**Kick-off: slim round robot vacuum cleaner**

Our customer sells small appliances to a supermarket group, and the two reopen the price every year. It wants a floor-cleaning robot for people in flats who have never owned one: press one key, and the dust under the bed is gone.

**Volume and price.** 100,000 a year. We aim at €30 ex works, with 3% off in each following year.

**Size.** It goes under furniture that stands 80 mm off the floor, and its hard body passes between chair legs 330 mm apart. It weighs 1.8 kg at most.

**Rating.** 7.4 V, 14 W, 0.9 hours per charge, 100 g of dust, and 1.3 kPa of suction with the inlet blocked.

**Use.**
- It runs at 0.25 m/s or more at rated voltage, on hard floors and short carpet.
- It crosses sills of 8 mm and does not fall down stairs.
- It will run into furniture, and must turn away without marking it.
- Dirt at the foot of walls counts as much as dirt in the open.

**Upkeep.** The owner empties the dust without tools. Hair will wind round whatever turns near the floor, and must be within reach of someone with one cross-head screwdriver. The battery comes out with the same screwdriver, for recycling, and meets IEC 62133-2.

**Charging.** The customer already buys an adapter of 12 V, 1 A, with a 5.5 x 2.1 mm plug. We use that one.

**Our side.** We mould plastics and assemble by hand. Our moulds open in two halves, with room for one slide or one pair of side pins and no more. The line works with straight screwdrivers, so every screw needs a clear run from its head outward.

---

**What 80 mm of height and €30 leave room for**

I start with how the robot finds its way, because that sets both height and price. A scanning turret adds about 20 mm. Floor, bin, handle and lid already stack to 68.8 mm, so it would not go under an 80 mm bed, and it costs more than any drive. I let the robot wander at random and turn at what it touches. It has no encoders either. The body becomes 290 mm across and 70 mm high.

For pick-up, a driven roller in the mouth would clean carpet better. It also needs a fifth geared drive and two more bearings that collect hair. At €30 I take a plain suction mouth and two side brushes. The throat is 68 x 7.5 mm. At an estimated 3.7 L/s the air rises through it at 0.0037 / 0.00051 = 7 m/s, still to be tested with sand. The mouth's frame stays 8.4 mm off the floor. At 7 mm it would rub on a sill of 8 mm, with screw heads lower still, so I glue it on. The extra height may cost pick-up, which the same test must show.

The dust bin stands in the middle and lifts out of the top. A drawer at the rear would take the fan's place. In the middle, 100 g of dust also sits ahead of the axle and cannot unload the caster. The fan goes behind the bin, the battery and main board in front.

**Keeping bristles out from under the tyres**

Each brush sweeps a radius of 59 mm about a point 44 mm ahead of the middle, so its tips reach 15 mm behind the middle. With the axle in the middle they would run under the tyres. I put the axle 35 mm back, which leaves about 10 mm between the tips and the nip of a 60 mm tyre at ride height. When a wheel hangs at full drop, the tips still brush its tread. The price is a wider turn: the nose swings at 35 + 149 = 184 mm from the axle's centre.

**Wheels**

At the 1.8 kg limit the robot weighs 17.7 N. I estimate the centre of mass 39 mm ahead of the axle. The caster touches down 125.5 mm ahead of it and so carries 31%, or 5.5 N.

The caster's cheeks are ramped at 19 degrees to ride up a sill. With friction of 0.3 that takes 5.5 x tan(19 + 17) = 4 N. The wheel drives are rated at 0.08 N m, which is 2.7 N at each tyre and 5.3 N together. The ramp ends 3.5 mm off the floor, so the roller must climb the last 3.5 mm itself. That starts at 5.5 x tan(52) = 7 N, and so takes more than the rated torque, or a run-up.

The motor is a brushed 370 can at 6,100 rpm. Stages of 12:48, 12:48 and 12:45 give 60:1, and at the rated 95 rpm the robot runs at 0.30 m/s. Its bridge stops at 0.8 A, or 8 mN m, so a jammed wheel takes at most 0.008 x 60 = 0.48 N m before losses, and the last mesh 0.48 / 0.0135 = 36 N. On teeth 5 mm wide, module 0.6, that is 36 / (5 x 0.6 x 0.3) = 40 MPa, which acetal and nylon stand for short stalls.

The motor could sit inboard of the gearbox, but its 30.8 mm would run into the bin well. It sits outboard instead, ahead of the wheel. The gear case itself is the suspension arm. It swings 22 degrees on a 4 mm pin and lets the wheel drop 17.7 mm. A spring presses the tyre down with about 3.3 N, less than the nearly 5 N that the tyre carries at the estimated 1.45 kg, so the body rests on its stops at a steady height.

The brush drives use the same pinion and both cluster gears, with a 40-tooth output gear for 53:1. One set of moulds then makes 400,000 of each of these three a year. That saves only once; the yearly 3%, €0.90 at first, has still to be found. A 370 motor standing on that gearbox would reach 42.5 + 30.8 = 73 mm, through the deck, so the brushes get a flat 300 motor 12.3 mm long.

**Feeling furniture and stairs**

The bumper covers the front 140 degrees and slides 3 mm on two acetal sleeves, with a microswitch on each side to tell left from right. At 0.30 m/s and 1.8 kg a hit carries 0.08 J, or 27 N averaged over 3 mm. That is more than light return springs can take, so the ends of the slots stop on the sleeves and not on the switches. A 3 mm rubber face meets the furniture.

Infrared sensors look down at the nose and outboard of each wheel. The nose sensor is 40 mm ahead of the trailing caster's contact, which gives 0.13 s to stop, and about half that just after backing up, while the caster still points forward. The controller must therefore run the wheels at half speed for the first second forward, which is still to be programmed. Those 150 mm, 16 times its trail, give the caster room to swing round. The new bin, mouth, caster cheeks, tyres and wheel units asked for further down have not reached the model that follows, and all of them hold up its release.

**Air and power**

The impeller is 56 mm across and turns at 15,000 rpm, so its rim runs at 44 m/s. Air density times speed squared is 2.3 kPa, and the rated 1.3 kPa asks for 56% of that. Air passes up a chimney in the bin, under a silicone flap, through grille and pleated filter to the fan, and out of slots low in the rear wall.

Two 18650 cells in series hold 7.4 x 2.0 = 14.8 Wh. At 14 W, using 85% of that, they last 0.9 hours. A step-down charger takes the 12 V adapter.

**Moulds with one slide**

At this volume nearly every body part is injection moulded, mostly in ABS. The shell is one piece with its deck and bin well. Its notches for bumper and power panel open at the lower edge, so the one slide is free for the exhaust slots. The bin's wall and well lean 3 degrees, which draws easily and lets the bin drop in. Gears alternate between acetal and nylon. Axles and caster stem are headed from stainless wire, and the plain pivot pins are cut from it. Tyres and bumper face are pressed rubber, and most seals are die-cut foam.

**Putting it together, and taking it apart**

Wheel arms, brush drives, fan and caster are built on the bench. They go into the chassis from above, except the caster, which clicks in from below. The mouth's frame, set by two pegs, is glued on from below too. The hoods trap the pivot pins. The bumper slides in from ahead, and then come the main board and the plugs. Leads to the rear run in forks beside the hoods, and the wheel motors' leads have a slack loop by the pivot. Brush plugs fit no switch's socket, and sockets of one series and count share one pin-out, so a swapped lead damages nothing. The shell closes with six screws from below.

The lid is held by three pairs of magnets and lifts off, and the bin follows by its handle. The battery lies behind a hatch with two screws.

**Check against the brief**

- Height 80 mm: met, 70. Gap 330 mm: met, the shell is 290 wide.
- Mass 1.8 kg: 1.45 by estimate, to be weighed.
- 100 g of dust: missed with light dust, to be tested with sand. At 0.5 kg/L it fills the whole 0.2 L in front of the filter and buries the flap, so only denser dirt such as sand fits well. The bin needs 0.2 L below the flap, or more if a weighed sample of house dust proves lighter still, to be worked out from the free height and a wider body, which widens the turn.
- 7.4 V: met. 14 W and 0.9 hours: to be tested, with little to spare as the cells age.
- 1.3 kPa: to be tested.
- 0.25 m/s: met on hard floors at 7.4 V, 0.30; to be tested on carpet.
- Sill of 8 mm: likely missed. The caster's roller needs about 7 N or a run-up, and a 30 mm tyre radius against a square 8 mm edge needs friction of 0.93 or a run-up. The caster's cheeks must reach down to 2 mm, so that the roller starts at 5.5 x tan(39) = 4.5 N, within the rated 5.3. The tyres need deeper cleats that hook over the edge, to be proved on a square sill. The mouth's frame clears the sill by 0.4 mm, but its soft lip is 1.2 mm thick and folds back into that gap, so on a narrow sill it drags and can lift the body by 0.8 mm. Whether the tyres still pull the robot across must be shown on the same square sill.
- Stairs: to be tested. Nothing looks down at the rear, so the robot may only back over floor it has just crossed.
- Furniture: to be tested for marks. An edge hanging between 25 and 70 mm meets the shell above the bumper, and only the wheel current shows it.
- Foot of walls: to be tested. The bristles reach 20 mm past the side. They pass about 13 mm from the mouth's corner, so they flick dirt toward it and some will be missed. They reach in to 47 mm from the middle, so the mouth's funnel must widen from 84 to at least 94 mm.
- Emptying without tools: met, by magnets, handle and the bin's two thumb catches.
- Hair: met for the brushes, with one screw each, and for the caster, which pulls out. Missed at the wheels, whose axles can only be picked at through the floor openings. Each wheel unit must drop out downward after a few screws, and its wheel unscrew from the axle, which costs larger floor openings, new hoods and a plug in each motor's leads that can be reached from below.
- Battery removal: met, two screws. IEC 62133-2: to be shown by the pack's certificate.
- Adapter: met, with a matching socket; charging takes 8.4 x 0.83 = 7 W of its 12, before losses.
- One key: met, as long as the main switch at the rear is left on.
- Moulds: met. Shell, bin and fan housing use the one slide, bin lid and caster bush the side pins, and no part both.
- Straight drivers: met. Each screw goes in before anything covers it, and the shell's 5.5 mm heads pass up wells at least 6.8 mm wide.
- €30: not costed; parts, moulds and hand assembly have to be added up before release. Random travel, the plain mouth, brushed wheel and brush motors and shared gears serve it.

The wide turn remains my main regret: between chair legs 330 mm apart the robot has to back out.

design.py (build123d, millimetres) builds the pieces and their assembly, and ends with product, the parts list, where each made piece names the folder of its shop programs. Its other words: bodies: what moves as one, the first standing still; joins: how the copies of a body hold; joints: a tree, each at 0 in the pose drawn; stops: copies that meet at the end of a range; couples: gears, screws, belts and cables; followers: pushed along until they touch; rolls: how it runs on the floor; springs: their two ends; cables: drawn only; order: each copy with the way it comes from, and how far; show: about six seconds of the product at work; along: threaded on before the wire is fixed; limbs: a latch, tab or flap that bends as part of its piece; yearly: how many are made in a year; spec: the ratings, loads, sizes and flows of such a product; drives: what moves each axis; tools: tool points with their payload. Part 1 of 4:

FILE: design.py
"""Slim round robot vacuum cleaner: two sprung drive wheels, a caster, two side brushes, a fan and a lift-out bin. X is forward, Y left, Z up."""

import math

from build123d import *


SIDES = (1, -1)  # left, right
WALL = 1.8  # usual wall of the inner mouldings
DRAFT, SHUT_OFF = 0.6, 3  # least draft, and the lean of edges where the mould's halves meet
TIGHT = 0.01  # interference of steel in plastic, as a share of the diameter
LEAD_IN = 0.3  # chamfer at the mouth of a seat
COVE, ROUND, ROOT = WALL / 2, 1.5 * WALL, WALL / 4  # radii inside and outside where walls meet, and at the roots of ribs and bosses

# Shell
SKIRT_R, SKIRT_Z, HEIGHT = 145, 12, 70
FLARE = 3  # lean of the outer wall; the bin, its well and the fan housing have the same
SHELL_WALL = 2.2
RIM_R, RECESS_R, RECESS_Z = 138.3, 135.1, 67.6  # the rim slopes inward from its flat top to the lid's recess
DECK_Z, DECK_T = 65, 2  # the deck under the lid
VENTS, VENT_FIRST, VENT_PITCH, VENT_W, VENT_Z = 7, -174, 2.2, 2.6, (13.5, 23.5)
VENT_ANGLE = VENT_FIRST + VENT_PITCH * (VENTS - 1) / 2
NOTCH_ANGLE, NOTCH_Z = 70.5, 25.5  # the bumper's notch
WELL_X, WELL_Y, WELL_R = (-58.8, 26.8), 60, 7  # bin well, inside at the deck
WELL_GAP_Y, WELL_GAP_Z = 46.5, 38.5  # gap in its rear wall for the fan housing
GUIDES_X, GUIDES_Y, GUIDE_TOP, GUIDE_RAMP = (-42, 10), (49, 30), 53, 30  # ramped ribs guide the bin; those in front back it against the fan's seal
KEY_RIB_Y, KEY_RIB_Z = 50, 36  # two ribs enter the bin's thumb recesses, which lie off its middle: it goes in one way only
SCOOP_X, SCOOP_Y, SCOOP_Z = (-133.5, -120), 17, 59  # room for a finger under the lid's grip
TOWERS = [(x, s * y) for x, y in ((-113, 59), (38, 58), (82, 95)) for s in SIDES]  # shell screws
TOWER_Z, TOWER_D, TOWER_COLLAR = 50, 11.2, 7  # the collars pilot the shell's bosses before the button board's pins meet their socket

# Lid, inlay and button
LID_R, LID_Z, LID_T, LID_CROWN_R = 134.6, 68.8, 2.2, 127
GRIP_X, GRIP_Y, GRIP_EDGE_X = (-131, -116.5), (20.5, 13), -129.5  # raised finger grip: rear and front, half widths, cut-back edge
BUTTON_X, BUTTON_D, BUTTON_Z = 86.5, 19.4, 69.3
BUTTON_FLANGE_D, BUTTON_TRAVEL, BUTTON_PLAY = 23, 0.25, 0.4  # the play under the deck keeps the key from being held down
INLAY_RING_D, INLAY_TAIL_W, INLAY_TAIL_X = 24.5, 15, 52
INLAY_T, INLAY_SUNK, INLAY_GATE_X = 1.2, 1, 70
MAGNET_D, MAGNET_T, MAGNET_WALL, GLUE = 6, 3, 1.5, 0.15
CATCHES, CATCH_MAGNET_D, CATCH_MAGNET_T = [(55, 0), (-88, 62), (-88, -62)], 4, 2  # pairs of magnets hold the lid, with 5 N at the grip
LID_SENSOR = (110, 0)  # a larger magnet lies over a Hall switch

# Chassis, all hidden under the shell
CHASSIS_R, FLOOR_Z, FLOOR_TOP = 142.4, 10, 12
EDGE_RIBS, EDGE_RIB_R, EDGE_RIB_Z = ((72, 125), (151, 168), (-155, -72)), 141, 16
MOUNT_D, MOUNT_Z, MOUNT_CAP_D, MOUNT_REACH = 6, 21, 10, 5.6  # a boss of the chassis, and the box lug that fits over it and reaches into its wall
CLIFF_R, CLIFF_ANGLES, CLIFF_SIZE, CLIFF_EAR, CLIFF_EAR_Z = 131, (0, 103, -103), (8, 16), 12, 18  # at the nose and outboard of the wheels, clear of the bristles

# Screws: thread-forming, pilots of 0.8 d
LARGE, SMALL = 2.9, 2.2
PILOT = {LARGE: 2.4, SMALL: 1.85}  # at the mouth
CLEAR = {LARGE: 3.3, SMALL: 2.6}
BOSS = {LARGE: 6, SMALL: 4.8}

# Wheels and suspension
AXLE_X, WHEEL_R, TYRE_W, WHEEL_Y = -35, 30, 16, 104
RIM_D, BEAD_D, BEAD_W, TREADS, TREAD_DEPTH, SPOKES = 52, 53.6, 2.4, 20, 1.4, 6
BEAD_GAP = 5  # gaps in the rim's bead key the tyre
CASE_Y, ARM_SLOPE, DROP = 94, 12, 22  # motor face of the gear case; its slope at ride height; its swing
PIVOT, PIVOT_D, PIVOT_L, PIVOT_Y = (42, -20), 4, 70, 100.5  # on the case: along it from the axle, and across
STOP_LUG, STOP_LUG_D, STOP_RIB_Y = (-15, 15), 6, 92  # the stop lies next to the tyre, so that a foot on the lid does not bend the pin
FINGER, FINGER_T = (46, 19.5), 2.4
SPRING_EYE, SPRING_EYE_D = (33, 18.8), 5.6
SPRING_POST, SPRING_POST_D, SPRING_POST_Z, SPRING_PEG_D = (-64.6, 77), 8, 51.5, 3
WHEEL_SPRING_D, WHEEL_SPRING_WIRE = 5.5, 0.5  # 58.5 inside its hooks: 3.3 N at a tyre that carries 4.7 N
WHEEL_SLOT_X, WHEEL_SLOT_Y, CASE_SLOT_X, CASE_SLOT_Y = (-67.5, -3.5), 114, -53.6, 69.6
HOOD_PLAN, HOOD_Z = [(-72, 66.5), (28.5, 66.5), (28.5, 134.5), (-15, 134.5), (-23, 117.5), (-72, 117.5)], 62.6
HOOD_MOUNTS, HOOD_MOUNT_TURNS = [(-76.4, 75), (32.9, 76)], (0, 180)
DROP_SWITCH = (-15.8, 87.5, 57.8)
LANE_Y, FORKS_X, FORK_Z = 64.2, (-55, 18), (45.2, 53)  # leads run between the bin well and the hoods, in forks
OUTER_LANE_Y, OUTER_FORK_X = 136.3, 0  # those of the side drop sensors run between hood and shell
MOTOR_LEAD_Y, MOTOR_LEAD_Z = 125, (25.2, 28.8)  # the motor's leads lie in a fork of the chassis, and the hood comes down over it
TIE_Z, TIE_W, TIE_T = -24.5, 2.5, 1  # a cable tie holds the leads to the motor's can

# Gearboxes: wheels and brushes share the pinion and both cluster gears. Heights are from the motor's face
FINE, COARSE = 0.5, 0.6  # modules, 20 degree involute
PINION_TEETH, CLUSTER_TEETH, WHEEL_TEETH, BRUSH_TEETH = 12, 48, 45, 40
SHIFT, BACKLASH, PINION_ADDENDUM = 0.3, 0.12, 0.9
STAGE = FINE * (PINION_TEETH + CLUSTER_TEETH) / 2
WHEEL_STAGE, BRUSH_STAGE = (COARSE * (PINION_TEETH + teeth) / 2 for teeth in (WHEEL_TEETH, BRUSH_TEETH))
PINION_Z, FIRST_Z, SECOND_Z, OUTPUT_Z = (3.2, 8), (4.2, 7.2, 12), (7.8, 11.3, 17.6), (12, 17)
END_PLAY, GEAR_BORE, GEAR_PIN_D, GEAR_PIN_Z = 0.2, 2.12, 2, (1, 21)
GATE_ROOM = 1  # between a face with a gate's scar and what it turns past
CASE_H, COVER_BOSS_Z = 18, 22.2
WHEEL_CASE_R, BRUSH_CASE_R = (16.6, 14.6), 15
WHEEL_CASE_SCREWS = [STOP_LUG, (16, -17.9), (WHEEL_STAGE + 2 * STAGE + 10.9, 0)]
BRUSH_CASE_SCREWS, BRUSH_EARS = [(-16.6, 0), (BRUSH_STAGE + 2 * STAGE + 16.6, 0)], [(12, 19), (40, -19)]  # screws that close the gearbox; ears that mount it
BUSH_BORE, BUSH_D, BUSH_L, BUSH_Z = 4, 8, 4, (1.4, 18)
AXLE_Z, AXLE_END_D, AXLE_END_Z, AXLE_KNURL_Z, AXLE_SEAT_D, AXLE_SEAT_Z = (-14, 21.6), 3.7, -3, -8.5, 4.6, (10.5, 17)
AXLE_COLLAR_D, AXLE_COLLAR_Z = 5.8, BUSH_Z[1] - END_PLAY  # the gear is pressed on up to the collar, which bears on the inner bush
MOTOR_D, MOTOR_BOSS_D, MOTOR_SCREW_R, MOTOR_SHAFT_D, MOTOR_SHAFT_L = 24.4, 6, 8.5, 2, 8  # face of the 300 and 370 can motors
WHEEL_MOTOR_L, BRUSH_MOTOR_L, MOTOR_TAB_R, MOTOR_TAB_L = 30.8, 12.3, 8, 2.5

# Side brushes
BRUSH_X, BRUSH_Y, BRUSH_R, TUFTS, TUFT_ANGLE = 44, 106, 59, 6, 21
TUFT_ROOT, TUFT_L, TUFT_W, TUFT_T = 5, 56, (2.6, 8.4), (2.2, 1.6)
TUFT_SLOPE, TUFT_Z = 20, 12.3  # the hub aims each tuft at the floor; height of its middle at the hub's rim
BRUSH_CASE_Z, BRUSH_CASE_ANGLE = 42.5, 60
BRUSH_HUB_Z, BRUSH_ARM_R, BRUSH_SQUARE, BRUSH_SHAFT_D = (12.4, 13.6, 17), 12, 5, 7.4  # screw seat, end of the square and top
FELT_D, FELT_T = 13, 1  # keeps hair out of the shaft's bush
DISH_R, DISH_Z = (23, 7.2), 18.2  # the hub turns in a dish of the chassis, and only bristles hang below the floor

# Caster: it pulls out of the chassis, and its roller out of the carrier, to be freed of hair
CASTER_X, CASTER_TRAIL, ROLLER_R, ROLLER_W, ROLLER_BORE = 100, 9.5, 9, 12, 2.2
CARRIER_R, CARRIER_Z, CARRIER_PIN_L = 20.8, (10.5, 21.8, 23.7), 20
CHEEK_X, CHEEK_T, CHEEK_Z, CHEEK_FOOT_X = 18.2, 2, 3.5, (-2, -13.5)
PIN_TAB_W, PIN_TAB_Y, PIN_BARB_Y = (5.6, 4), (10.15, 11.5), 9.5  # the tabs that keep the roller's pin taper from root to tip
DOME_R, DOME_Z, SOCKET_Z, STEM_D = 22.4, 24.9, 36.5, 4  # the dome clears the carrier when that leans in the play of its stem and bush
SWIVEL_D, SWIVEL_FLANGE_D, SWIVEL_NECK_D, SWIVEL_NECK_Z, SWIVEL_TOP = 8, 11, 7, (37, 39), 41.8  # the stem's bush
SOCKET_BORE, SOCKET_FINGER_W, SOCKET_SLIT_W, SOCKET_SLIT_Z = SWIVEL_D + 0.35, 3.6, 1.1, 28.5  # finger and slit, at their root

# Bumper
BUMPER_R, BUMPER_X, BUMPER_ANGLE, BUMPER_Z = 143, 3, 69.8, (12.5, 25)
STRIP_T, STRIP_Z, STRIP_ANGLE = 3, (13, 24), 68.7
BUMPER_T, BUMPER_FLANGE, BUMPER_TRAVEL = 2, 7, 3
BUMPER_POSTS, TONGUE_W = [(100, s * 64) for s in SIDES], 15  # outboard of the switches, so that the posts are the stops in any hit
BUMPER_POST_Z, SLEEVE_D, SLEEVE_FLANGE, SLEEVE_PLAY = 22, 6, (11, 1.2), 0.25  # only the two sleeves guide it, so that it swings freely in a corner hit
BUMPER_SPRING_X, BUMPER_SPRING_Y, BUMPER_SPRING_D, BUMPER_SPRING_WIRE, BUMPER_SEAT_W = (120, 134), 28, 5.6, 0.4, 10
BUMPER_TAB_X, BUMPER_TAB_Y, BUMPER_SWITCH_Y, BUMPER_SWITCH_Z = 119, (54.5, 63), 54, 15  # the tabs meet only the levers' tips, close to the posts' line, so that a corner hit presses as far as a square one

# Subminiature lever microswitch 13 x 6
SWITCH_SIZE, SWITCH_FOOT, SWITCH_PITCH, SWITCH_HOLE = (12.8, 6.5, 5.8), 1.5, 6.5, 2
SWITCH_SCREW, SWITCH_SCREW_L, SWITCH_PILOT = 1.7, 10, 1.35  # one screw and one peg hold it
SWITCH_HINGE, SWITCH_REACH, SWITCH_LIFT, SWITCH_PRESSED, SWITCH_TAB_X, SWITCH_TAB_Y = (-5.4, 5.3), 10.8, 12.5, 6.1, 5.08, -5

# Bin and air way
BIN_X, BIN_Y, BIN_Z, BIN_R = (-56.2, 24.2), 55.5, (16, 60), 5  # outside, under its lid
GASKET_W, GASKET_T, GASKET_GAP = 3.4, 1.5, 1  # soft foam, 3 kPa, under the bin's lid and the fan housing
BIN_RIM_Z, BIN_EDGE_R = BIN_Z[1] - GASKET_GAP, 2.4
MOUTH_X, MOUTH_L, MOUTH_W, FUNNEL_SIZE = 8.5, 7.5, 68, (12, 84)
CHIMNEY_Z, CHIMNEY_LEAN = 44, 1
FLAP_PEGS, FLAP_HINGE_X, FLAP_T = [(17, s * 25) for s in SIDES], 13.5, 0.5
FLAP_X, FLAP_SIZE, FLAP_HOLE, FLAP_PEG_D, FLAP_HEAD = 11, (17, MOUTH_W + 3), 2.1, 2, (4, 0.6)
WINDOW_Y, WINDOW_Z = 34, (21, 29)
SEAL_W, SEAL_T, SEAL_SEAT_Z, FAN_SEAL_T = 4, 3, 14, 4
FRAME_SEAL_W, FRAME_SEAL_SQUEEZE, FRAME_LIP, FRAME_LIP_LEAN = 2.2, 0.35, (1.6, 0.85), 1.15
FRAME_TAB, FRAME_TAB_X = (24, 9), 16  # pull tab
FRAME_X, FILTER_SIZE, FILTER_Z, GRILLE_SLOTS = -36, (31, 88, 12), 38.2, 18
FILTER_BAND_T, FILTER_GAP = 2, 1.4  # the filter comes with a band of foam round it
CATCH_X, CATCH_W, CATCH_Z, CATCH_Y, BARB, BARB_W = -10, 14, 47, 56.8, 0.6, 6
CATCH_TAB_Z, THUMB_W, THUMB_Y = 41, 17, 48  # a thumb reaches behind each catch from a recess in the bin's side
HANDLE_X, HANDLE_Z, HANDLE_Y, HANDLE_L, HANDLE_WIRE, HANDLE_LUG_Y, HANDLE_LUG_T = -16, 64, 34, 26, 1.6, 39, 3.6
MOUTH_FRAME_X, MOUTH_FRAME_Y, MOUTH_FRAME_Z = (-8, 22), 57, 8.4  # clears a sill of 8; glued on, since screw heads would hang lower
MOUTH_PEGS, MOUTH_PEG_D = [(MOUTH_X, s * 50) for s in SIDES], 2.2  # they set the frame to the chassis
LIP_X, LIP_L, LIP_T, LIP_Z, LIP_FLANGE_T = -0.5, 92, 1.2, 0.5, 0.7

# Fan
FAN_X, IMPELLER_R, EYE_D, BLADES, BLADE_T, BLADE_SWEEP = -100, 28, 27, 7, 1.4, -65
FAN_FRONT_X, FAN_SIDE_Y, FAN_REAR_R, FAN_REAR_ANGLES = -56.4, 45.5, 142, (175, 202)
FAN_FOOT_Z = FLOOR_TOP + GASKET_GAP
FAN_ROOF_Z, FAN_TOP_Z, IMPELLER_Z, BLADE_H = 32, 44, 40.8, 5.2
SPIRAL_CENTRE, SPIRAL_R, SPIRAL_ANGLES = (-99.25, 1.3), (32.4, 36.4), (240, 60, -90)  # the casing's two tangent arcs: centre of the first, middle radii, ends
OUTLET = [(-129.5, -46), (-135.6, -20.5)]
FAN_MOUNTS, FAN_MOUNT_TURNS = [(-92, s * 49.9) for s in SIDES], (-90, 90)  # abreast of the unit's centre of mass
FAN_MOTOR_D, FAN_MOTOR_L, FAN_SHAFT_D, FAN_SHAFT_L = 28, 13, 3, 10.3
FAN_TABS = [(10, 3.6 - 2.4 * k) for k in range(4)]

# Battery, boards and power panel
PACK_X, PACK_Y, PACK_SIZE = 53, -7, (37, 68, 18.6)
POCKET_SIZE, POCKET_Z = (37.9, 83), 33.8  # with a bay at its left end for the pack's lead and plug
HATCH_SIZE, HATCH_Z, HATCH_SCREWS = (45, 102), 13.8, [(PACK_X, s * 45.5) for s in SIDES]
PLUG_WINDOW, PLUG_WINDOW_Y = (14, 13), 1.25  # the battery's socket hangs from the board into the pocket, and its plug stands 8 proud of the roof; offset so that the latch can flex
PLUG_LATCH = (5, 2)  # JST VH: its width, and its height off the socket's side. It faces the pack, and is pressed once that is out
BOARD_T = 1.6
MAIN_X, MAIN_Z, MAIN_SIZE, MAIN_HOLES = 61, 42, (56, 96), [(x, s * 28) for x in (-22, 7) for s in SIDES]
KEY_Z, KEY_X, KEY_Y, KEY_HOLES = 55, (-10, 29), (-37.5, 21), [(0, s * 16.5) for s in SIDES]  # button board, about the button's axis
LINK, LINK_WAYS, LINK_PITCH, LINK_SOCKET_H, LINK_BASE_H, LINK_PIN_L, LINK_PIN_W = (85.2, -28), 6, 2.54, 8.5, 2.5, 6, 0.64  # pin header under the button board, and its socket on the main board
TACT_H = 5
BIN_SENSOR_Y, BIN_SENSOR_Z = -36, 39.4
PANEL_ANGLE, PANEL_R, PANEL_SIZE, PANEL_DEPTH, PANEL_TONGUE = 138, 135.5, (46, 19), 7, 4
ROCKER_X, ROCKER_CUT, JACK_X, JACK_D = 10, (13.5, 8.5), -11, 8
SERIES = {  # JST: pitch, length beyond the pins, width, height, the plug's height above that, amperes
    "ZH": (1.5, 3, 3.5, 4.5, 1.1, 1), "PH": (2, 3.9, 4.5, 6, 1.5, 2), "XH": (2.5, 4.9, 5.75, 7, 1.5, 3), "VH": (3.96, 3.9, 8.5, 10.9, 5.6, 10),
}
PLUG_GRIP = 0.04
SOCKETS = {  # on the main board: series, ways, x, y, turn. Sockets of one series and count have one pin-out, so that a swapped lead does no harm
    "left brush": ("ZH", 2, -7.5, 43.5, 0), "right brush": ("ZH", 2, -7.5, -43.5, 180),
    "left bumper": ("PH", 2, 12, 43.5, 0), "right bumper": ("PH", 2, 12, -43.5, 180),
    "left cliff": ("PH", 3, 2, 43.5, 0), "right cliff": ("PH", 3, 2, -43.5, 180), "front cliff": ("PH", 3, 21.5, -43.5, 180),
    "left drop": ("PH", 2, -23.5, 43.5, 0), "right drop": ("PH", 2, -23.5, -43.5, 180),
    "left wheel": ("XH", 2, -15.6, 43.5, 0), "right wheel": ("XH", 2, -15.6, -43.5, 180),
    "fan": ("XH", 4, -23, -16, 90), "power": ("PH", 4, -23.5, 16, 90), "battery": ("VH", 3, -6, 35, 180),
}

FLAT = (Align.CENTER, Align.CENTER, Align.MIN)
CUT = Mode.SUBTRACT


# Geometry that the pieces share

def lean(height, angle=FLARE):
    """How far a wall at that draft moves over a height."""
    return height * math.tan(math.radians(angle))


def polar(r, angle, centre=(0, 0)):
    return centre[0] + r * math.cos(math.radians(angle)), centre[1] + r * math.sin(math.radians(angle))


def arm_point(u, v, drop=0):
    """X and Z of a point of the gear case, with the wheel dropped by an angle."""
    pivot = Vector(AXLE_X, WHEEL_R) + Vector(*PIVOT).rotate(Axis.Z, ARM_SLOPE)
    point = pivot + (Vector(u, v) - Vector(*PIVOT)).rotate(Axis.Z, ARM_SLOPE + drop)
    return point.X, point.Y


def arm_frame(side):
    """The wheel gearbox: origin on the axle, X toward the motor, Z inboard."""
    along, up = polar(1, ARM_SLOPE)
    return Plane((AXLE_X, side * CASE_Y, WHEEL_R), x_dir=(along, 0, up), z_dir=(0, -side, 0)).location


def brush_frame(side):
    """The brush gearbox: origin on the brush's axis, X toward the motor, Z down."""
    return Plane((BRUSH_X, side * BRUSH_Y, BRUSH_CASE_Z), x_dir=(*polar(1, -side * BRUSH_CASE_ANGLE), 0), z_dir=(0, 0, -1)).location


def shafts(last_stage):
    """Second cluster, first cluster and motor, from the output."""
    return [(last_stage + k * STAGE, 0) for k in range(3)]


def spot(frame, *point):
    return tuple((frame * Pos(*point)).position)


def oblong(x0, x1, y0, y1, r=0.5):
    with BuildSketch() as outline:
        with Locations(((x0 + x1) / 2, (y0 + y1) / 2)):
            RectangleRounded(abs(x1 - x0), abs(y1 - y0), r)
    return outline.sketch


def centred(size, at=(0, 0), grow=0, r=2):
    return oblong(at[0] - size[0] / 2 - grow, at[0] + size[0] / 2 + grow, at[1] - size[1] / 2 - grow, at[1] + size[1] / 2 + grow, max(r + grow, 0.3))


def disc(r, at=(0, 0)):
    with BuildSketch() as outline:
        with Locations(at):
            Circle(r)
    return outline.sketch


def repeated(outline, places):
    with BuildSketch() as outlines:
        with Locations(*places):
            add(outline)
    return outlines.sketch


def shape(points, r=0, grow=0):
    """A polygon with round corners, grown or shrunk all round."""
    turning = sum(a[0] * b[1] - a[1] * b[0] for a, b in zip(points, points[1:] + points[:1]))
    with BuildSketch() as outline:
        Polygon(*(points if turning > 0 else points[::-1]), align=None)
        if grow:
            offset(amount=grow, kind=Kind.INTERSECTION)
        if r:
            fillet(outline.vertices(), r)
    return outline.sketch


def is_corner(outline, vertex):
    """Whether two edges of an outline meet there at an angle."""
    first, second = (edge % end for edge in outline.edges() for end in (0, 1) if (edge @ end - Vector(vertex)).length < 0.001)
    return first.cross(second).length > 0.05


def arc_band(centre, r, width, start, end):
    with BuildSketch() as outline:
        SlotArc(Edge.make_three_point_arc(*(polar(r, a, centre) for a in (start, (start + end) / 2, end))), width)
    return outline.sketch


def link(r0, r1, length):
    """Two circles on X and their tangents."""
    a = math.degrees(math.acos((r0 - r1) / length))
    with BuildSketch() as outline:
        with BuildLine():
            ThreePointArc(polar(r0, a), (-r0, 0), polar(r0, -a))
            Line(polar(r0, -a), polar(r1, -a, (length, 0)))
            ThreePointArc(polar(r1, -a, (length, 0)), (length + r1, 0), polar(r1, a, (length, 0)))
            Line(polar(r1, a, (length, 0)), polar(r0, a))
        make_face()
    return outline.sketch


def pull(outline, z0, z1, draft=DRAFT, mode=Mode.ADD):
    """Extrudes an outline from z0 to z1; it narrows on the way by the draft."""
    return extrude(Pos(0, 0, z0) * outline, z1 - z0, taper=draft, mode=mode)


def cup(outline, z0, z1, r, draft=DRAFT, mode=Mode.ADD):
    """The outside or the hollow of a tub: pulled from its mouth at z0, and rounded at its floor."""
    body = pull(outline, z0, z1, draft, Mode.PRIVATE)
    add(body.fillet(r, body.edges().group_by(Axis.Z)[-1 if z1 > z0 else 0]), mode=mode)


def round_corners(r, *levels, upright=False, where=lambda middle: True):
    """Rounds the inside corners that lie in the given levels, and the upright ones if asked."""
    sides, corners = {}, []
    for face in faces():
        for edge in face.edges():
            sides.setdefault(edge, []).append(face)
    for edge, pair in sides.items():
        start, middle, end = (edge @ t for t in (0, 0.5, 1))
        lies = any(all(abs(p.Z - z) < 0.001 for p in (start, middle, end)) for z in levels)
        stands = upright and abs(end.Z - start.Z) > max(0.95 * edge.length, WALL)
        if len(pair) == 2 and (lies or stands) and where(middle):
            first, second = (face.normal_at(middle) for face in pair)
            if first.cross(second).dot(edge % 0.5) < -0.5:  # the faces meet in a hollow, at 30 degrees or more
                corners.append(edge)
    fillet(corners, r)


def rib(start, end, thick, z0, z1, draft=DRAFT):
    run = Vector(*end) - Vector(*start)
    with BuildSketch() as outline:
        with Locations(Vector(*start) + run / 2):
            SlotCenterToCenter(run.length, thick, math.degrees(math.atan2(run.Y, run.X)))
    pull(outline.sketch, z0, z1, draft)


def turned(profile, places=((0, 0),), arc=360, start=0, mode=Mode.ADD):
    """Revolves a profile of (radius, z) about an upright axis at each place."""
    with BuildSketch(Plane.XZ.rotated((0, 0, start))) as section:
        Polygon(*profile, align=None)
    body = revolve(section.sketch, Axis.Z, arc, mode=Mode.PRIVATE)
    with Locations(*places):
        add(body, mode=mode)


def posts(places, d, z0, z1, draft=DRAFT, mode=Mode.ADD):
    """Round bosses, or cored holes, d across at z0 and narrowing toward z1."""
    turned([(0, z0), (d / 2, z0), (d / 2 - lean(abs(z1 - z0), draft), z1), (0, z1)], places, mode=mode)


def holes(places, d, z0, z1, lead=0):
    """Plain holes from z0 to z1, with a lead-in at z0."""
    mouth = [(d / 2 + lead, z0), (d / 2, z0 + math.copysign(lead, z1 - z0))] if lead else [(d / 2, z0)]
    turned([(0, z0), *mouth, (d / 2, z1), (0, z1)], places, mode=CUT)


def pegs(places, d, z0, z1):
    """Plain pegs from z0 to z1, with a lead-in at the tip."""
    turned([(0, z0), (d / 2, z0), (d / 2, z1 - math.copysign(LEAD_IN, z1 - z0)), (d / 2 - LEAD_IN, z1), (0, z1)], places)


def cored(places, d, z0, z1):
    """Deep holes with a lead-in at z0 and draft on their core pins."""
    turned([(0, z0), (d / 2 + LEAD_IN, z0), (d / 2, z0 + math.copysign(LEAD_IN, z1 - z0)), (d / 2 - lean(abs(z1 - z0), DRAFT), z1), (0, z1)], places, mode=CUT)


def screw_bosses(places, screw, root, top):
    posts(places, BOSS[screw] + 2 * lean(abs(top - root), DRAFT), root, top)
    cored(places, PILOT[screw], top, root)


def lug_plan(place, turn, r, reach):
    return Pos(*place) * Rot(0, 0, turn) * oblong(-r, reach, -r, r, 0.6)


def mount_lugs(places, turns):
    """Hollow box lugs, one with the wall over their whole height. They sit on bosses of the chassis and take a screw from above."""
    for place, turn in zip(places, turns):
        pull(lug_plan(place, turn, MOUNT_CAP_D / 2, MOUNT_REACH), FLOOR_TOP, MOUNT_Z + 2)
        pull(lug_plan(place, turn, MOUNT_D / 2 + 0.3, MOUNT_REACH - 1.4), FLOOR_TOP, MOUNT_Z, mode=CUT)
        posts([place], MOUNT_D + 1.4, FLOOR_TOP, FLOOR_TOP + 0.6, 45, CUT)  # lead-in, clear of the boss's root
    holes(places, CLEAR[LARGE], MOUNT_Z, MOUNT_Z + 2)


def across(profile, y0, y1, mode=Mode.ADD):
    """Extrudes a profile of (x, z) from y0 to y1."""
    extrude(Plane.XZ.offset(-y0) * shape(list(profile)), abs(y1 - y0), dir=(0, y1 - y0, 0), mode=mode)


def teeth(module, count, shift, addendum=PINION_ADDENDUM, turn=0):
    """Involute spur teeth, one of them on X before the turn."""
    pitch = module * count / 2
    base, tip, root = pitch * math.cos(math.radians(20)), pitch + module * (addendum + shift), pitch - module * (1.25 - shift)
    involute = lambda r: math.tan(a := math.acos(min(base / r, 1))) - a
    thick = module * (math.pi / 2 + 2 * lean(shift, 20)) - BACKLASH / 2
    half = lambda r: math.degrees(thick / (2 * pitch) + involute(pitch) - involute(r))
    flank = (root, max(base, root) + 0.3 * (tip - max(base, root)), tip)
    edges = []
    for k in range(count):
        a, b = turn + 360 * k / count, turn + 360 * (k + 1) / count
        edges += [Edge.make_three_point_arc(*(polar(r, a - half(r)) for r in flank)), Edge.make_line(polar(tip, a - half(tip)), polar(tip, a + half(tip))),
                  Edge.make_three_point_arc(*(polar(r, a + half(r)) for r in flank[::-1])), Edge.make_line(polar(root, a + half(root)), polar(root, b - half(root)))]
    return Sketch([Face(Wire(edges))])


def wheel_teeth(module, count):
    return teeth(module, count, -SHIFT, 1, 180 / count)


# Shell, lid and chassis

def skirt_r(z):
    return SKIRT_R - lean(z - SKIRT_Z)


def panel_frame():
    """The power panel: origin on its face, Z outward."""
    return Plane((*polar(PANEL_R, PANEL_ANGLE), FLOOR_TOP + PANEL_SIZE[1] / 2), x_dir=(*polar(1, PANEL_ANGLE + 90), 0), z_dir=(*polar(1, PANEL_ANGLE), 0)).location


def well_plan(grow):
    return oblong(WELL_X[0] - grow, WELL_X[1] + grow, -WELL_Y - grow, WELL_Y + grow, WELL_R + grow)


def shell_notches(mode):
    """Openings from the skirt's lower edge, for the bumper and the power panel."""
    ends = [polar(SKIRT_R + 6, s * NOTCH_ANGLE) for s in SIDES]
    pull(shape([ends[0], polar(SKIRT_R - 9, NOTCH_ANGLE), polar(SKIRT_R - 9, -NOTCH_ANGLE), ends[1], (SKIRT_R + 8, ends[1][1]), (SKIRT_R + 8, ends[0][1])]), SKIRT_Z - 0.5, NOTCH_Z, SHUT_OFF, mode)
    pull(Rot(0, 0, PANEL_ANGLE) * centred((20, PANEL_SIZE[0] + 2.4), (PANEL_R + 4, 0), r=1.5), SKIRT_Z - 0.5, FLOOR_TOP + PANEL_SIZE[1] + 0.2, SHUT_OFF, mode)


def well_gap(mode):
    pull(oblong(WELL_X[0] - 5, WELL_X[0] + 6, -WELL_GAP_Y - 0.5, WELL_GAP_Y + 0.5, 1.8), SKIRT_Z - 0.5, WELL_GAP_Z, SHUT_OFF, mode)


def vent_slots(mode):
    """The exhaust slots, all drawn straight to the rear."""
    for k in range(VENTS):
        x, y = polar(SKIRT_R, VENT_FIRST + k * VENT_PITCH)
        extrude(Plane.YZ.offset(x - 2) * oblong(y - VENT_W / 2, y + VENT_W / 2, *VENT_Z, 0.8), 6.5, taper=1, mode=mode)


def bin_guide(frame, depth):
    """A rib that leans with the bin's wall, and ramps into the well's wall at its top. The frame lies on its face, with X toward that wall."""
    sections, ramp = [], depth - 0.7
    for z, back, half in ((FLOOR_TOP + 0.5, 0, 1), (GUIDE_TOP, 0, 0.55), (GUIDE_TOP + ramp / lean(1, GUIDE_RAMP), ramp, 0.45)):
        face = -lean(BIN_Z[1] - z)
        sections.append(frame * Pos(0, 0, z) * oblong(face + back, face + depth, -half, half, 0.3))
    loft(sections, ruled=True)


MAGNET_Z = LID_Z - LID_T - MAGNET_T  # the faces of the lid's bosses and magnets
LID_BOSSES = [(CATCHES, CATCH_MAGNET_D + 2 * MAGNET_WALL), ([LID_SENSOR], MAGNET_D + 2 * MAGNET_WALL)]


def make_shell():
    under, top = DECK_Z - DECK_T, HEIGHT - 0.7
    with BuildPart() as shell:
        with BuildSketch(Plane.XZ) as section:  # wall, rim and deck
            Polygon((SKIRT_R, SKIRT_Z), (skirt_r(HEIGHT), HEIGHT), (RIM_R, HEIGHT), (RECESS_R + 0.1, RECESS_Z), (RECESS_R, DECK_Z), (0, DECK_Z), (0, under),
                    (RECESS_R + 1.9, under), (RECESS_R + 2, RECESS_Z - 1.1), (RIM_R + 0.4, top - 1.5), (skirt_r(top - 1.5) - SHELL_WALL, top - 1.5), (SKIRT_R - SHELL_WALL, SKIRT_Z), align=None)
            fillet(section.vertices().group_by(Axis.Y)[-1], 1)
            fillet(section.vertices().filter_by_position(Axis.Y, top - 1.6, top - 1.4), ROOT)  # under the rim
        revolve(axis=Axis.Z)
        shell_notches(CUT)
        vent_slots(CUT)
        # bin well with its guide ribs
        pull(well_plan(WALL), DECK_Z, FLOOR_TOP + 0.5, FLARE)
        pull(well_plan(0), DECK_Z, FLOOR_TOP, FLARE, CUT)
        round_corners(COVE, under)
        fillet(faces().filter_by(Plane.XY).filter_by_position(Axis.Z, DECK_Z - 0.1, DECK_Z + 0.1)[0].inner_wires()[0].edges(), ROUND)
        well_gap(CUT)
        for s in SIDES:
            for x in GUIDES_X:
                bin_guide(Pos(x, s * (BIN_Y + 0.4)) * Rot(0, 0, s * 90), 4.6)
            bin_guide(Pos(BIN_X[0] - 0.4, s * GUIDES_Y[0]) * Rot(0, 0, 180), 2.7)
            bin_guide(Pos(BIN_X[1] + 0.1, s * GUIDES_Y[1]), 3)
            rib((CATCH_X, s * (KEY_RIB_Y + 0.8)), (CATCH_X, s * (WELL_Y - 1.9)), 1.6, FLOOR_TOP + 0.5, KEY_RIB_Z)
        # finger scoop and the sockets of the lid's bosses
        scoop = lambda grow: oblong(SCOOP_X[0] - grow, SCOOP_X[1] + grow, -SCOOP_Y - grow, SCOOP_Y + grow, 5 + grow)
        pull(scoop(WALL), under + 0.5, SCOOP_Z - WALL, FLARE)
        pull(scoop(0), DECK_Z, SCOOP_Z, FLARE, CUT)
        seat = MAGNET_Z - 0.2
        posts(CATCHES, CATCH_MAGNET_D + 2 * MAGNET_WALL, seat - 1.4, seat - CATCH_MAGNET_T - 1.4)
        for places, d in LID_BOSSES:
            posts(places, d + 3.8, under, seat - 1.4)
            holes(places, d + 0.8, DECK_Z, seat, 0.5)
        holes(CATCHES, CATCH_MAGNET_D + GLUE, seat, seat - CATCH_MAGNET_T, LEAD_IN)
        # button guide and screw bosses
        holes([(BUTTON_X, 0)], BUTTON_D + 0.5, DECK_Z, under)
        screw_bosses(TOWERS, LARGE, under, TOWER_Z)
        screw_bosses([(BUTTON_X + x, y) for x, y in KEY_HOLES], SMALL, under, KEY_Z + BOARD_T)
        round_corners(ROOT, under, where=lambda p: all(math.dist((p.X, p.Y), place) > PILOT[LARGE] for place in TOWERS + [(BUTTON_X + x, y) for x, y in KEY_HOLES]))
    return shell.part


def inlay_plan(grow=0):
    with BuildSketch() as outline:
        Circle(INLAY_RING_D / 2 + grow)
        with Locations(((INLAY_TAIL_X - BUTTON_X) / 2, 0)):
            SlotCenterToCenter(BUTTON_X - INLAY_TAIL_X, INLAY_TAIL_W + 2 * grow)
    return outline.sketch


def grip_plan(grow=0):
    with BuildSketch() as outline:
        add(shape([(GRIP_X[0] - 3, -GRIP_Y[0] - 1.5), (GRIP_X[1], -GRIP_Y[1]), (GRIP_X[1], GRIP_Y[1]), (GRIP_X[0] - 3, GRIP_Y[0] + 1.5)], grow=grow))
        fillet(outline.vertices().group_by(Axis.X)[-1], 8 + grow)
        Circle(LID_R - 2.2 + grow / 10, mode=Mode.INTERSECT)
    return outline.sketch


def grip_notch(mode):
    pull(oblong(-LID_R - 4, GRIP_EDGE_X, -GRIP_Y[0], GRIP_Y[0], 1), HEIGHT + 1, DECK_Z - 1, 1, mode)


def make_lid():
    under = LID_Z - LID_T
    with BuildPart() as lid:
        with BuildSketch(Plane.XZ):  # flat top, crowned toward a turned-down edge
            with BuildLine():
                top = Line((0, LID_Z), (LID_CROWN_R, LID_Z))
                crown = TangentArc(top @ 1, (LID_R - 1, LID_Z - 0.7), tangent=(1, 0))
                edge = TangentArc(crown @ 1, (LID_R - 0.05, LID_Z - 1.8), tangent=crown % 1)
                Polyline(edge @ 1, (LID_R, DECK_Z), (LID_R - 1.7, DECK_Z), (LID_R - 1.8, under - 0.4), (LID_CROWN_R, under), (0, under), (0, LID_Z))
            make_face()
        revolve(axis=Axis.Z)
        pull(grip_plan(0.5), LID_Z - 0.8, HEIGHT, 30)
        pull(grip_plan(-1.6), under - 1, HEIGHT - LID_T, 20, CUT)
        grip_notch(CUT)
        pull(Pos(BUTTON_X, 0) * inlay_plan(0.1), LID_Z, LID_Z - INLAY_SUNK, 0, CUT)
        holes([(BUTTON_X, 0)], BUTTON_D + 1, LID_Z, under)
        holes([(INLAY_GATE_X, 0)], 3, LID_Z, under)  # takes the inlay's gate
        for places, d in LID_BOSSES:
            posts(places, d + 0.1, under, MAGNET_Z, 1)
        holes([LID_SENSOR], MAGNET_D + GLUE, MAGNET_Z, under, LEAD_IN)
        holes(CATCHES, CATCH_MAGNET_D + GLUE, MAGNET_Z, MAGNET_Z + CATCH_MAGNET_T, LEAD_IN)
        holes(CATCHES, CATCH_MAGNET_D - 1, MAGNET_Z, under)
    return lid.part


def make_inlay():
    with BuildPart() as inlay:
        pull(inlay_plan(), 0, INLAY_T, 0)
        holes([(0, 0)], BUTTON_D + 0.6, 0, INLAY_T)
    return inlay.part


def make_button():
    r, flange, stem = BUTTON_D / 2, DECK_Z - DECK_T - BUTTON_PLAY, KEY_Z + BOARD_T + TACT_H
    with BuildPart() as button:
        with BuildSketch(Plane.XZ) as section:
            Polygon((0, BUTTON_Z), (r - 0.05, BUTTON_Z), (r + 0.05, flange), (BUTTON_FLANGE_D / 2, flange), (BUTTON_FLANGE_D / 2, flange - 1.4), (r - 1.4, flange - 1.4),
                    (r - 1.55, BUTTON_Z - 1.8), (1.6, BUTTON_Z - 1.8), (1.45, stem), (0, stem), align=None)
            fillet(section.vertices().group_by(Axis.Y)[-1].sort_by(Axis.X)[-1], 0.4)
        revolve(axis=Axis.Z)
    return button.part


def brush_mounts():
    return [spot(brush_frame(s), *p, 0)[:2] for s in SIDES for p in BRUSH_EARS]


def cliff_frames():
    """The side sensors have their ears to the rear."""
    return [Pos(*polar(CLIFF_R, a)) * Rot(0, 0, a if a >= 0 else a + 180) for a in CLIFF_ANGLES]


def bumper_switch_frame(side):
    """The left switch lies on its other face, so that both levers point outboard."""
    place = Pos(BUMPER_TAB_X - BUMPER_TRAVEL - SWITCH_PRESSED, side * BUMPER_SWITCH_Y, BUMPER_SWITCH_Z) * Rot(0, 0, -90)
    return place * Pos(0, 0, SWITCH_SIZE[2]) * Rot(0, 180, 0) if side > 0 else place


def drop_switch_frame(side):
    return Pos(DROP_SWITCH[0], side * DROP_SWITCH[1], DROP_SWITCH[2] - SWITCH_SIZE[2]) * Rot(0, 0, -90)


def switch_holes(frame):
    return [spot(frame, s * SWITCH_PITCH / 2, 0, 0)[:2] for s in SIDES]


def switch_seat(frame, root, face):
    """Two pads for a microswitch: one with a peg, one cored for the screw."""
    way, (first, second) = math.copysign(1, face - root), switch_holes(frame)
    posts([first, second], 3.8, root, face, 1)
    pegs([first], SWITCH_HOLE - 0.1, face, face + 3 * way)
    holes([second], SWITCH_PILOT, face, face - 5.2 * way, 0.2)


def both(places):
    return [(x, s * y) for s in SIDES for x, y in places]


BRUSH_SEAT_Z = BRUSH_CASE_Z - CASE_H - WALL  # the brush plate's underside
BRUSH_BUSH_D = BRUSH_SHAFT_D + 3.9


def brush_dish(rise, places, mode=Mode.ADD):
    """The cone of the dish, from the chassis's underside raised by so much."""
    turned([(0, FLOOR_Z + rise), (DISH_R[0], FLOOR_Z + rise), (DISH_R[1], DISH_Z + rise), (0, DISH_Z + rise)], places, mode=mode)


def socket_slits(mode):
    """They lean, because the mould's halves meet in them, and so taper the fingers."""
    top = SWIVEL_NECK_Z[1]
    for s in SIDES:
        pull(centred((SOCKET_BORE + 8, SOCKET_SLIT_W + 2 * lean(top - SOCKET_SLIT_Z, SHUT_OFF)), (CASTER_X, s * (SOCKET_FINGER_W + SOCKET_SLIT_W) / 2), r=0.8), top, SOCKET_SLIT_Z, SHUT_OFF, mode)


def caster_socket():
    """The bore of the tube on the dome. Two of its sides are slit into fingers, whose ramped barbs click into the neck of the stem's bush."""
    place, bore, (low, top), crest = [(CASTER_X, 0)], SOCKET_BORE, SWIVEL_NECK_Z, SWIVEL_NECK_D / 2 + 0.1
    cored(place, bore, DOME_Z, SOCKET_Z)
    inner, outer = bore / 2 - lean(SOCKET_Z - DOME_Z, DRAFT), bore / 2 + 1.6 - lean(SOCKET_Z - DOME_Z - 2, DRAFT)
    for turn in (0, 180):
        turned([(inner, SOCKET_Z), (outer, SOCKET_Z), (outer - 0.05, top), (inner + 0.2, top), (crest, top - 0.8), (crest, low + 0.5), (inner - 0.02, low)], place, 54, turn - 27)
    socket_slits(CUT)


def make_chassis():
    pivot_x, pivot_z = arm_point(*PIVOT)
    stop_x, stop_z = arm_point(*STOP_LUG, DROP)
    tongue_z, brushes, caster = BUMPER_Z[1] - BUMPER_T, both([(BRUSH_X, BRUSH_Y)]), (CASTER_X, 0)
    saddles, forks = both([(pivot_x, CASE_Y + 1.5), (pivot_x, CASE_Y - CASE_H - 1.5)]), both([(HOOD_PLAN[1][0] - 0.8, MOTOR_LEAD_Y)])
    panel_posts = [(s, s * (PANEL_SIZE[0] / 2 + 0.5), s * (PANEL_SIZE[0] / 2 + PANEL_TONGUE + 1.8)) for s in SIDES]
    bosses = [(both(HOOD_MOUNTS) + FAN_MOUNTS, LARGE, FLOOR_TOP, MOUNT_Z), (brush_mounts(), SMALL, FLOOR_TOP, BRUSH_SEAT_Z),
              ([spot(frame, 0, CLIFF_EAR, 0)[:2] for frame in cliff_frames()], SMALL, FLOOR_TOP, CLIFF_EAR_Z), ([(MAIN_X + x, y) for x, y in MAIN_HOLES], SMALL, POCKET_Z + WALL, MAIN_Z)]
    with BuildPart() as chassis:
        turned([(0, FLOOR_Z), (CHASSIS_R - 2.5, FLOOR_Z), (CHASSIS_R, FLOOR_TOP - 1), (CHASSIS_R, FLOOR_TOP), (0, FLOOR_TOP)])
        for start, end in EDGE_RIBS:
            pull(arc_band((0, 0), EDGE_RIB_R, WALL, start, end), FLOOR_TOP, EDGE_RIB_Z)
        # towers for the shell's screws, and spring posts
        posts(TOWERS, TOWER_D, FLOOR_TOP, TOWER_Z + TOWER_COLLAR)
        posts(both([SPRING_POST]), SPRING_POST_D, FLOOR_TOP, SPRING_POST_Z)
        # battery pocket, caster dome and socket
        cup(centred(HATCH_SIZE, (PACK_X, 0), 0.3 + WALL), FLOOR_TOP, HATCH_Z + WALL, COVE)
        cup(centred(POCKET_SIZE, (PACK_X, 0), WALL), FLOOR_TOP, POCKET_Z + WALL, ROUND)
        cup(disc(DOME_R + WALL, caster), FLOOR_TOP, DOME_Z + 2, ROUND)
        posts([caster], SOCKET_BORE + 3.2, DOME_Z + 2, SOCKET_Z)
        # mouth and bin rests
        pull(centred((MOUTH_L, MOUTH_W), (MOUTH_X, 0), SEAL_W - 0.5), FLOOR_TOP, SEAL_SEAT_Z)
        posts(MOUTH_PEGS, BOSS[SMALL], FLOOR_TOP, BIN_Z[0])
        for s in SIDES:
            rib((-48, s * 35), (-20, s * 35), 1.4, FLOOR_TOP, BIN_Z[0])
        # bosses for hoods and fan, brush drives, drop sensors and main board
        for places, screw, root, top in bosses:
            posts(places, BOSS[screw] + 2 * lean(top - root, DRAFT), root, top)
        # pivot saddles, forks for the motors' leads, and the posts that hold the power panel
        pull(repeated(centred((PIVOT_D + 5, 2.6), r=0.5), saddles), FLOOR_TOP, pivot_z + 2)
        pull(repeated(centred((2.2, 4.4), r=0.5), forks), FLOOR_TOP, MOTOR_LEAD_Z[1])
        for _, inner, outer in panel_posts:
            pull(Rot(0, 0, PANEL_ANGLE) * oblong(PANEL_R - 3.8, PANEL_R + 1.8, inner, outer), FLOOR_TOP, FLOOR_TOP + 12)
        # gussets of the bumper posts, which carry the tongues and centre the sleeves; spring channels
        for x, y in BUMPER_POSTS:
            rib((x, y - 6.2), (x, y + 6.2), 1.6, FLOOR_TOP, tongue_z - 0.1)
            rib((x - 6.2, y), (x + 8, y), 1.6, FLOOR_TOP, tongue_z - 0.1)
        for y in (BUMPER_SPRING_Y, -BUMPER_SPRING_Y):
            pull(oblong(BUMPER_SPRING_X[0] - WALL, BUMPER_SPRING_X[1] - BUMPER_TRAVEL - 0.6, y - 4.8, y + 4.8, 0.8), FLOOR_TOP, tongue_z - 0.1)
        round_corners(ROOT, FLOOR_TOP, HATCH_Z + WALL, POCKET_Z + WALL, DOME_Z + 2)
        # the towers' and posts' hollows
        cup(repeated(disc(TOWER_D / 2 - WALL), TOWERS), FLOOR_Z, TOWER_Z - 2, ROOT, mode=CUT)
        holes(TOWERS, CLEAR[LARGE], TOWER_Z - 2, TOWER_Z)
        cored(TOWERS, BOSS[LARGE] + 0.5, TOWER_Z + TOWER_COLLAR, TOWER_Z)
        holes(TOWERS, BOSS[LARGE] + 0.3, TOWER_Z + TOWER_COLLAR, TOWER_Z + TOWER_COLLAR - 1.2, 1)
        posts(both([SPRING_POST]), SPRING_POST_D - 3, FLOOR_Z, SPRING_POST_Z - 2, mode=CUT)
        posts(both([SPRING_POST]), SPRING_PEG_D, SPRING_POST_Z, SPRING_POST_Z + 7)
        # dishes for the brush hubs, with the collars that carry the brush drives
        brush_dish(FLOOR_TOP - FLOOR_Z, brushes)
        posts(brushes, BRUSH_BUSH_D + 3.3, DISH_Z + 1, BRUSH_SEAT_Z)
        brush_dish(0, brushes, CUT)
        cored(brushes, BRUSH_BUSH_D + 0.15, BRUSH_SEAT_Z, DISH_Z)
        for places, screw, root, top in bosses:
            cored(places, PILOT[screw], top, root)
        # the hollows of battery pocket and dome
        cup(centred(HATCH_SIZE, (PACK_X, 0), 0.3), FLOOR_Z, HATCH_Z, ROOT, mode=CUT)
        cup(centred(POCKET_SIZE, (PACK_X, 0), r=COVE), HATCH_Z, POCKET_Z, WALL / 3, mode=CUT)
        pull(centred(PLUG_WINDOW, spot(socket_frame("battery"), 0, PLUG_WINDOW_Y, 0), r=1), POCKET_Z + WALL, POCKET_Z, 0, CUT)
        for s in SIDES:  # stops that keep the pack out of the bay
            y = PACK_Y + PACK_SIZE[1] / 2 + 1.1
            rib((PACK_X + s * (POCKET_SIZE[0] / 2 - 2), y), (PACK_X + s * POCKET_SIZE[0] / 2, y), 1.4, POCKET_Z, HATCH_Z + 4)
        posts(HATCH_SCREWS, BOSS[SMALL], HATCH_Z + WALL, HATCH_Z + 7)
        cored(HATCH_SCREWS, PILOT[SMALL], HATCH_Z, HATCH_Z + 5.8)
        cup(disc(DOME_R, caster), FLOOR_Z, DOME_Z, COVE, mode=CUT)
        caster_socket()
        # mouth
        pull(centred((MOUTH_L, MOUTH_W), (MOUTH_X, 0)), SEAL_SEAT_Z, FLOOR_Z, mode=CUT)
        cored(MOUTH_PEGS, MOUTH_PEG_D + 0.4, FLOOR_Z, BIN_Z[0] - WALL)
        for s in SIDES:  # wheel openings, then the pads of the drop stops and the slots of saddles and forks
            corners = [(WHEEL_SLOT_X[0], CASE_Y + 0.5), (CASE_SLOT_X, CASE_Y + 0.5), (CASE_SLOT_X, CASE_SLOT_Y), (WHEEL_SLOT_X[1], CASE_SLOT_Y), (WHEEL_SLOT_X[1], WHEEL_SLOT_Y), (WHEEL_SLOT_X[0], WHEEL_SLOT_Y)]
            pull(shape([(x, s * y) for x, y in corners], 1), FLOOR_TOP, FLOOR_Z, 0, CUT)
        pull(repeated(centred((4, 10), r=0.5), both([(stop_x, CASE_Y - 9)])), FLOOR_TOP, stop_z - STOP_LUG_D / 2 + 0.02, 0)
        with BuildSketch(*[Plane.XZ.offset(-y) for _, y in saddles]):
            with Locations((pivot_x, pivot_z + 2)):
                SlotCenterToCenter(4, PIVOT_D + 0.2, 90)
        extrude(amount=2, both=True, mode=CUT)
        pull(repeated(centred((4, 1.6), r=0.3), forks), MOTOR_LEAD_Z[1], MOTOR_LEAD_Z[0], mode=CUT)
        # bumper posts, and the seats of the bumper's sleeves, springs and switches
        posts(BUMPER_POSTS, BOSS[LARGE] + 0.6, FLOOR_TOP, BUMPER_POST_Z)
        holes(BUMPER_POSTS, SLEEVE_D + 0.15, tongue_z - 0.1, BUMPER_POST_Z, LEAD_IN)
        cored(BUMPER_POSTS, PILOT[LARGE], BUMPER_POST_Z, FLOOR_TOP)
        for s in SIDES:
            pull(oblong(BUMPER_SPRING_X[0] - 0.08, BUMPER_SPRING_X[1], s * BUMPER_SPRING_Y - 3.3, s * BUMPER_SPRING_Y + 3.3, 0.5), tongue_z - 0.1, FLOOR_TOP, mode=CUT)
            switch_seat(bumper_switch_frame(s), FLOOR_TOP, BUMPER_SWITCH_Z)
        # drop sensor windows, and grooves for the power panel's tongues
        pull(repeated(centred(CLIFF_SIZE, grow=0.25, r=0.5), cliff_frames()), FLOOR_TOP, FLOOR_Z, 0, CUT)
        for s, inner, outer in panel_posts:
            pull(Rot(0, 0, PANEL_ANGLE) * oblong(PANEL_R - 2.25, PANEL_R + 0.25, inner - s, outer - s * 1.5, 0.3), FLOOR_TOP + 12, FLOOR_TOP, mode=CUT)
    return chassis.part

def make_bumper():
    low, top = BUMPER_Z
    under, inner = top - BUMPER_T, BUMPER_R - BUMPER_T
    with BuildPart() as bumper:
        turned([(BUMPER_R, low), (BUMPER_R - lean(top - low, 1), top), (BUMPER_R - BUMPER_FLANGE, top), (BUMPER_R - BUMPER_FLANGE, under), (inner - lean(under - low, 1), under), (inner, low)],
               [(BUMPER_X, 0)], 2 * BUMPER_ANGLE + 4, -BUMPER_ANGLE - 2)
        round_corners(COVE, under)
        bumper_ends(CUT)
        # slotted tongues, spring seats with their hold-down ribs, and the tabs that work the switches
        rim = lambda y: (BUMPER_X + math.sqrt((BUMPER_R - BUMPER_FLANGE + 3) ** 2 - y ** 2), y)
        (x, y), cover = BUMPER_POSTS[0], BUMPER_SPRING_X[0] + BUMPER_TRAVEL + 1
        outer, seat, tail = y + TONGUE_W / 2, BUMPER_SPRING_Y - BUMPER_SEAT_W / 2 - 0.5, x - SLEEVE_D / 2 - 4
        plate = [(cover, seat), rim(seat), rim(BUMPER_SWITCH_Y), rim(outer), (tail, outer), (tail, outer - TONGUE_W), (BUMPER_TAB_X - 0.5, outer - TONGUE_W),
                 (BUMPER_TAB_X - 0.5, BUMPER_TAB_Y[0] - 1), (cover, BUMPER_SPRING_Y + BUMPER_SEAT_W / 2)]
        for s in SIDES:
            pull(shape([(u, s * v) for u, v in plate], 1), under, top, 0)
            pull(centred((SLEEVE_D + BUMPER_TRAVEL + 0.05, SLEEVE_D + 2 * SLEEVE_PLAY), (x + BUMPER_TRAVEL / 2, s * y), r=SLEEVE_D / 2), under, top, 0, CUT)
            pull(centred((WALL, BUMPER_SEAT_W), (BUMPER_SPRING_X[1] + WALL / 2 - 0.08, s * BUMPER_SPRING_Y), r=0.3), under, low)
            rib((cover + 1.2, s * BUMPER_SPRING_Y), (BUMPER_SPRING_X[1] + 0.5, s * BUMPER_SPRING_Y), 1.4, under, FLOOR_TOP + BUMPER_SPRING_D + 0.4)
            pull(oblong(BUMPER_TAB_X - 0.06, BUMPER_TAB_X + WALL, s * BUMPER_TAB_Y[0], s * BUMPER_TAB_Y[1], 0.3), under, BUMPER_SWITCH_Z + 0.5)
    return bumper.part


SLEEVE_L = BUMPER_Z[1] + 0.3 - BUMPER_POST_Z


def make_bumper_sleeve():
    flange, thick = SLEEVE_FLANGE
    with BuildPart() as sleeve:  # the tongue slides on it, under its flange
        turned([(0, 0), (SLEEVE_D / 2 - LEAD_IN, 0), (SLEEVE_D / 2, LEAD_IN), (SLEEVE_D / 2, SLEEVE_L), (flange / 2, SLEEVE_L), (flange / 2, SLEEVE_L + thick), (0, SLEEVE_L + thick)])
        holes([(0, 0)], CLEAR[LARGE], SLEEVE_L + thick, 0)
    return sleeve.part


def bumper_ends(mode):
    """The bumper ends square to X, so that it slides back past the shell's notch."""
    end = BUMPER_X + polar(BUMPER_R, BUMPER_ANGLE)[0]
    pull(oblong(end - 30, end + 1.9, -SKIRT_R - 5, SKIRT_R + 5, 2), BUMPER_Z[1] + 1, BUMPER_Z[0] - 0.5, SHUT_OFF, mode)


def make_bumper_strip():
    face = lambda z: BUMPER_R - lean(z - BUMPER_Z[0], 1) + 0.02
    low, top = STRIP_Z
    with BuildPart() as strip:
        with BuildSketch(Plane.XZ.rotated((0, 0, -STRIP_ANGLE))) as section:
            Polygon((face(low), low), (face(low) + STRIP_T, low), (face(top) + STRIP_T, top), (face(top), top), align=None)
            fillet(section.vertices().group_by(Axis.Y)[-1].sort_by(Axis.X)[-1], 1)
        revolve(axis=Axis.Z, revolution_arc=2 * STRIP_ANGLE)
    return strip.part


def make_hatch():
    with BuildPart() as hatch:
        cup(centred(HATCH_SIZE), -WALL, 0, ROOT, 0)
        holes(both([(0, HATCH_SCREWS[0][1])]), CLEAR[SMALL], 0, -WALL)
        for s in SIDES:  # stiffening ribs
            rib((s * 14, -41), (s * 14, 41), 1.2, -WALL, FLOOR_Z - HATCH_Z)
    return hatch.part


def make_power_panel():
    with BuildPart() as panel:
        pull(centred(PANEL_SIZE, r=1), 0, PANEL_DEPTH)
        cup(centred(PANEL_SIZE, grow=-1.4, r=2.5), PANEL_DEPTH, 0, COVE, mode=CUT)
        pull(centred((PANEL_SIZE[0] + 2 * PANEL_TONGUE, PANEL_SIZE[1]), r=0.5), 0, -2, 0)
        pull(centred(ROCKER_CUT, (ROCKER_X, 0), r=0.3), 0, -2, 0, CUT)
        holes([(JACK_X, 0)], JACK_D + 0.2, 0, -2)
    return panel.part


def make_mouth():
    with BuildPart() as mouth:
        pull(oblong(*MOUTH_FRAME_X, -MOUTH_FRAME_Y, MOUTH_FRAME_Y, 6), FLOOR_Z, FLOOR_Z - 1, 0)
        pull(oblong(*MOUTH_FRAME_X, -MOUTH_FRAME_Y, MOUTH_FRAME_Y, 6), FLOOR_Z - 1, MOUTH_FRAME_Z, 45)  # ramped all round
        throat = centred((MOUTH_L, MOUTH_W), (MOUTH_X, 0))
        loft([Pos(0, 0, MOUTH_FRAME_Z) * centred(FUNNEL_SIZE, (MOUTH_X, 0), r=4), Pos(0, 0, FLOOR_Z - 0.6) * throat], ruled=True, mode=CUT)
        pull(throat, FLOOR_Z - 0.6, FLOOR_Z, 0, CUT)
        pull(centred((4.4, LIP_L + 0.4), (LIP_X, 0), r=0.3), FLOOR_Z, FLOOR_Z - LIP_FLANGE_T, 0, CUT)
        pull(centred((LIP_T + 0.3, LIP_L + 0.4), (LIP_X, 0), r=0.3), FLOOR_Z - LIP_FLANGE_T, MOUTH_FRAME_Z, 0, CUT)
        pegs(MOUTH_PEGS, MOUTH_PEG_D, FLOOR_Z, FLOOR_Z + 3)
    return mouth.part


LIP_SECTION = [(s * x, z) for s in SIDES for x, z in [(LIP_T / 2, LIP_Z), (LIP_T / 2, FLOOR_Z - LIP_FLANGE_T), (2, FLOOR_Z - LIP_FLANGE_T), (2, FLOOR_Z)][::s]]


def make_lip():
    with BuildPart() as lip:
        across(LIP_SECTION, -LIP_L / 2, LIP_L / 2)
    return lip.part


# Gears

def make_pinion():
    with BuildPart() as pinion:
        pull(teeth(FINE, PINION_TEETH, SHIFT), *PINION_Z, 0)
        holes([(0, 0)], MOTOR_SHAFT_D * (1 - TIGHT), *PINION_Z, LEAD_IN)
    return pinion.part


def cluster_gear(levels, module):
    with BuildPart() as gear:
        pull(wheel_teeth(FINE, CLUSTER_TEETH), levels[0], levels[1], 0)
        pull(teeth(module, PINION_TEETH, SHIFT), levels[1], levels[2], 0)
        turned([(4.8, levels[1]), (9.4, levels[1]), (9.2, levels[0] + WALL), (5, levels[0] + WALL)], mode=CUT)  # web between hub and rim
        holes([(0, 0)], GEAR_BORE, levels[0], levels[2], LEAD_IN)
    return gear.part


def make_first_gear():
    return cluster_gear(FIRST_Z, FINE)


def make_second_gear():
    return cluster_gear(SECOND_Z, COARSE)


def output_gear(count, hub_r):
    """Toothed rim on a central web."""
    rim_r, (low, top) = COARSE * count / 2 - 2.8, OUTPUT_Z
    pull(wheel_teeth(COARSE, count), low, top, 0)
    for face, depth in ((low, 1.5), (top, -1.5)):
        turned([(hub_r, face), (rim_r, face), (rim_r - 0.2, face + depth), (hub_r + 0.2, face + depth)], mode=CUT)


def make_wheel_gear():
    """The long hub bears on the outer bush; the axle's collar keeps the gated face clear of the inner one."""
    hub_end = BUSH_Z[0] + BUSH_L + END_PLAY
    with BuildPart() as gear:
        output_gear(WHEEL_TEETH, 4.4)
        posts([(0, 0)], 8.2, OUTPUT_Z[0], hub_end)
        holes([(0, 0)], AXLE_SEAT_D - 0.08, OUTPUT_Z[1], AXLE_SEAT_Z[0], LEAD_IN)
        cored([(0, 0)], AXLE_SEAT_D + 0.1, hub_end, AXLE_SEAT_Z[0])
    return gear.part


BRUSH_HUB_END = SECOND_Z[0] - END_PLAY + GATE_ROOM
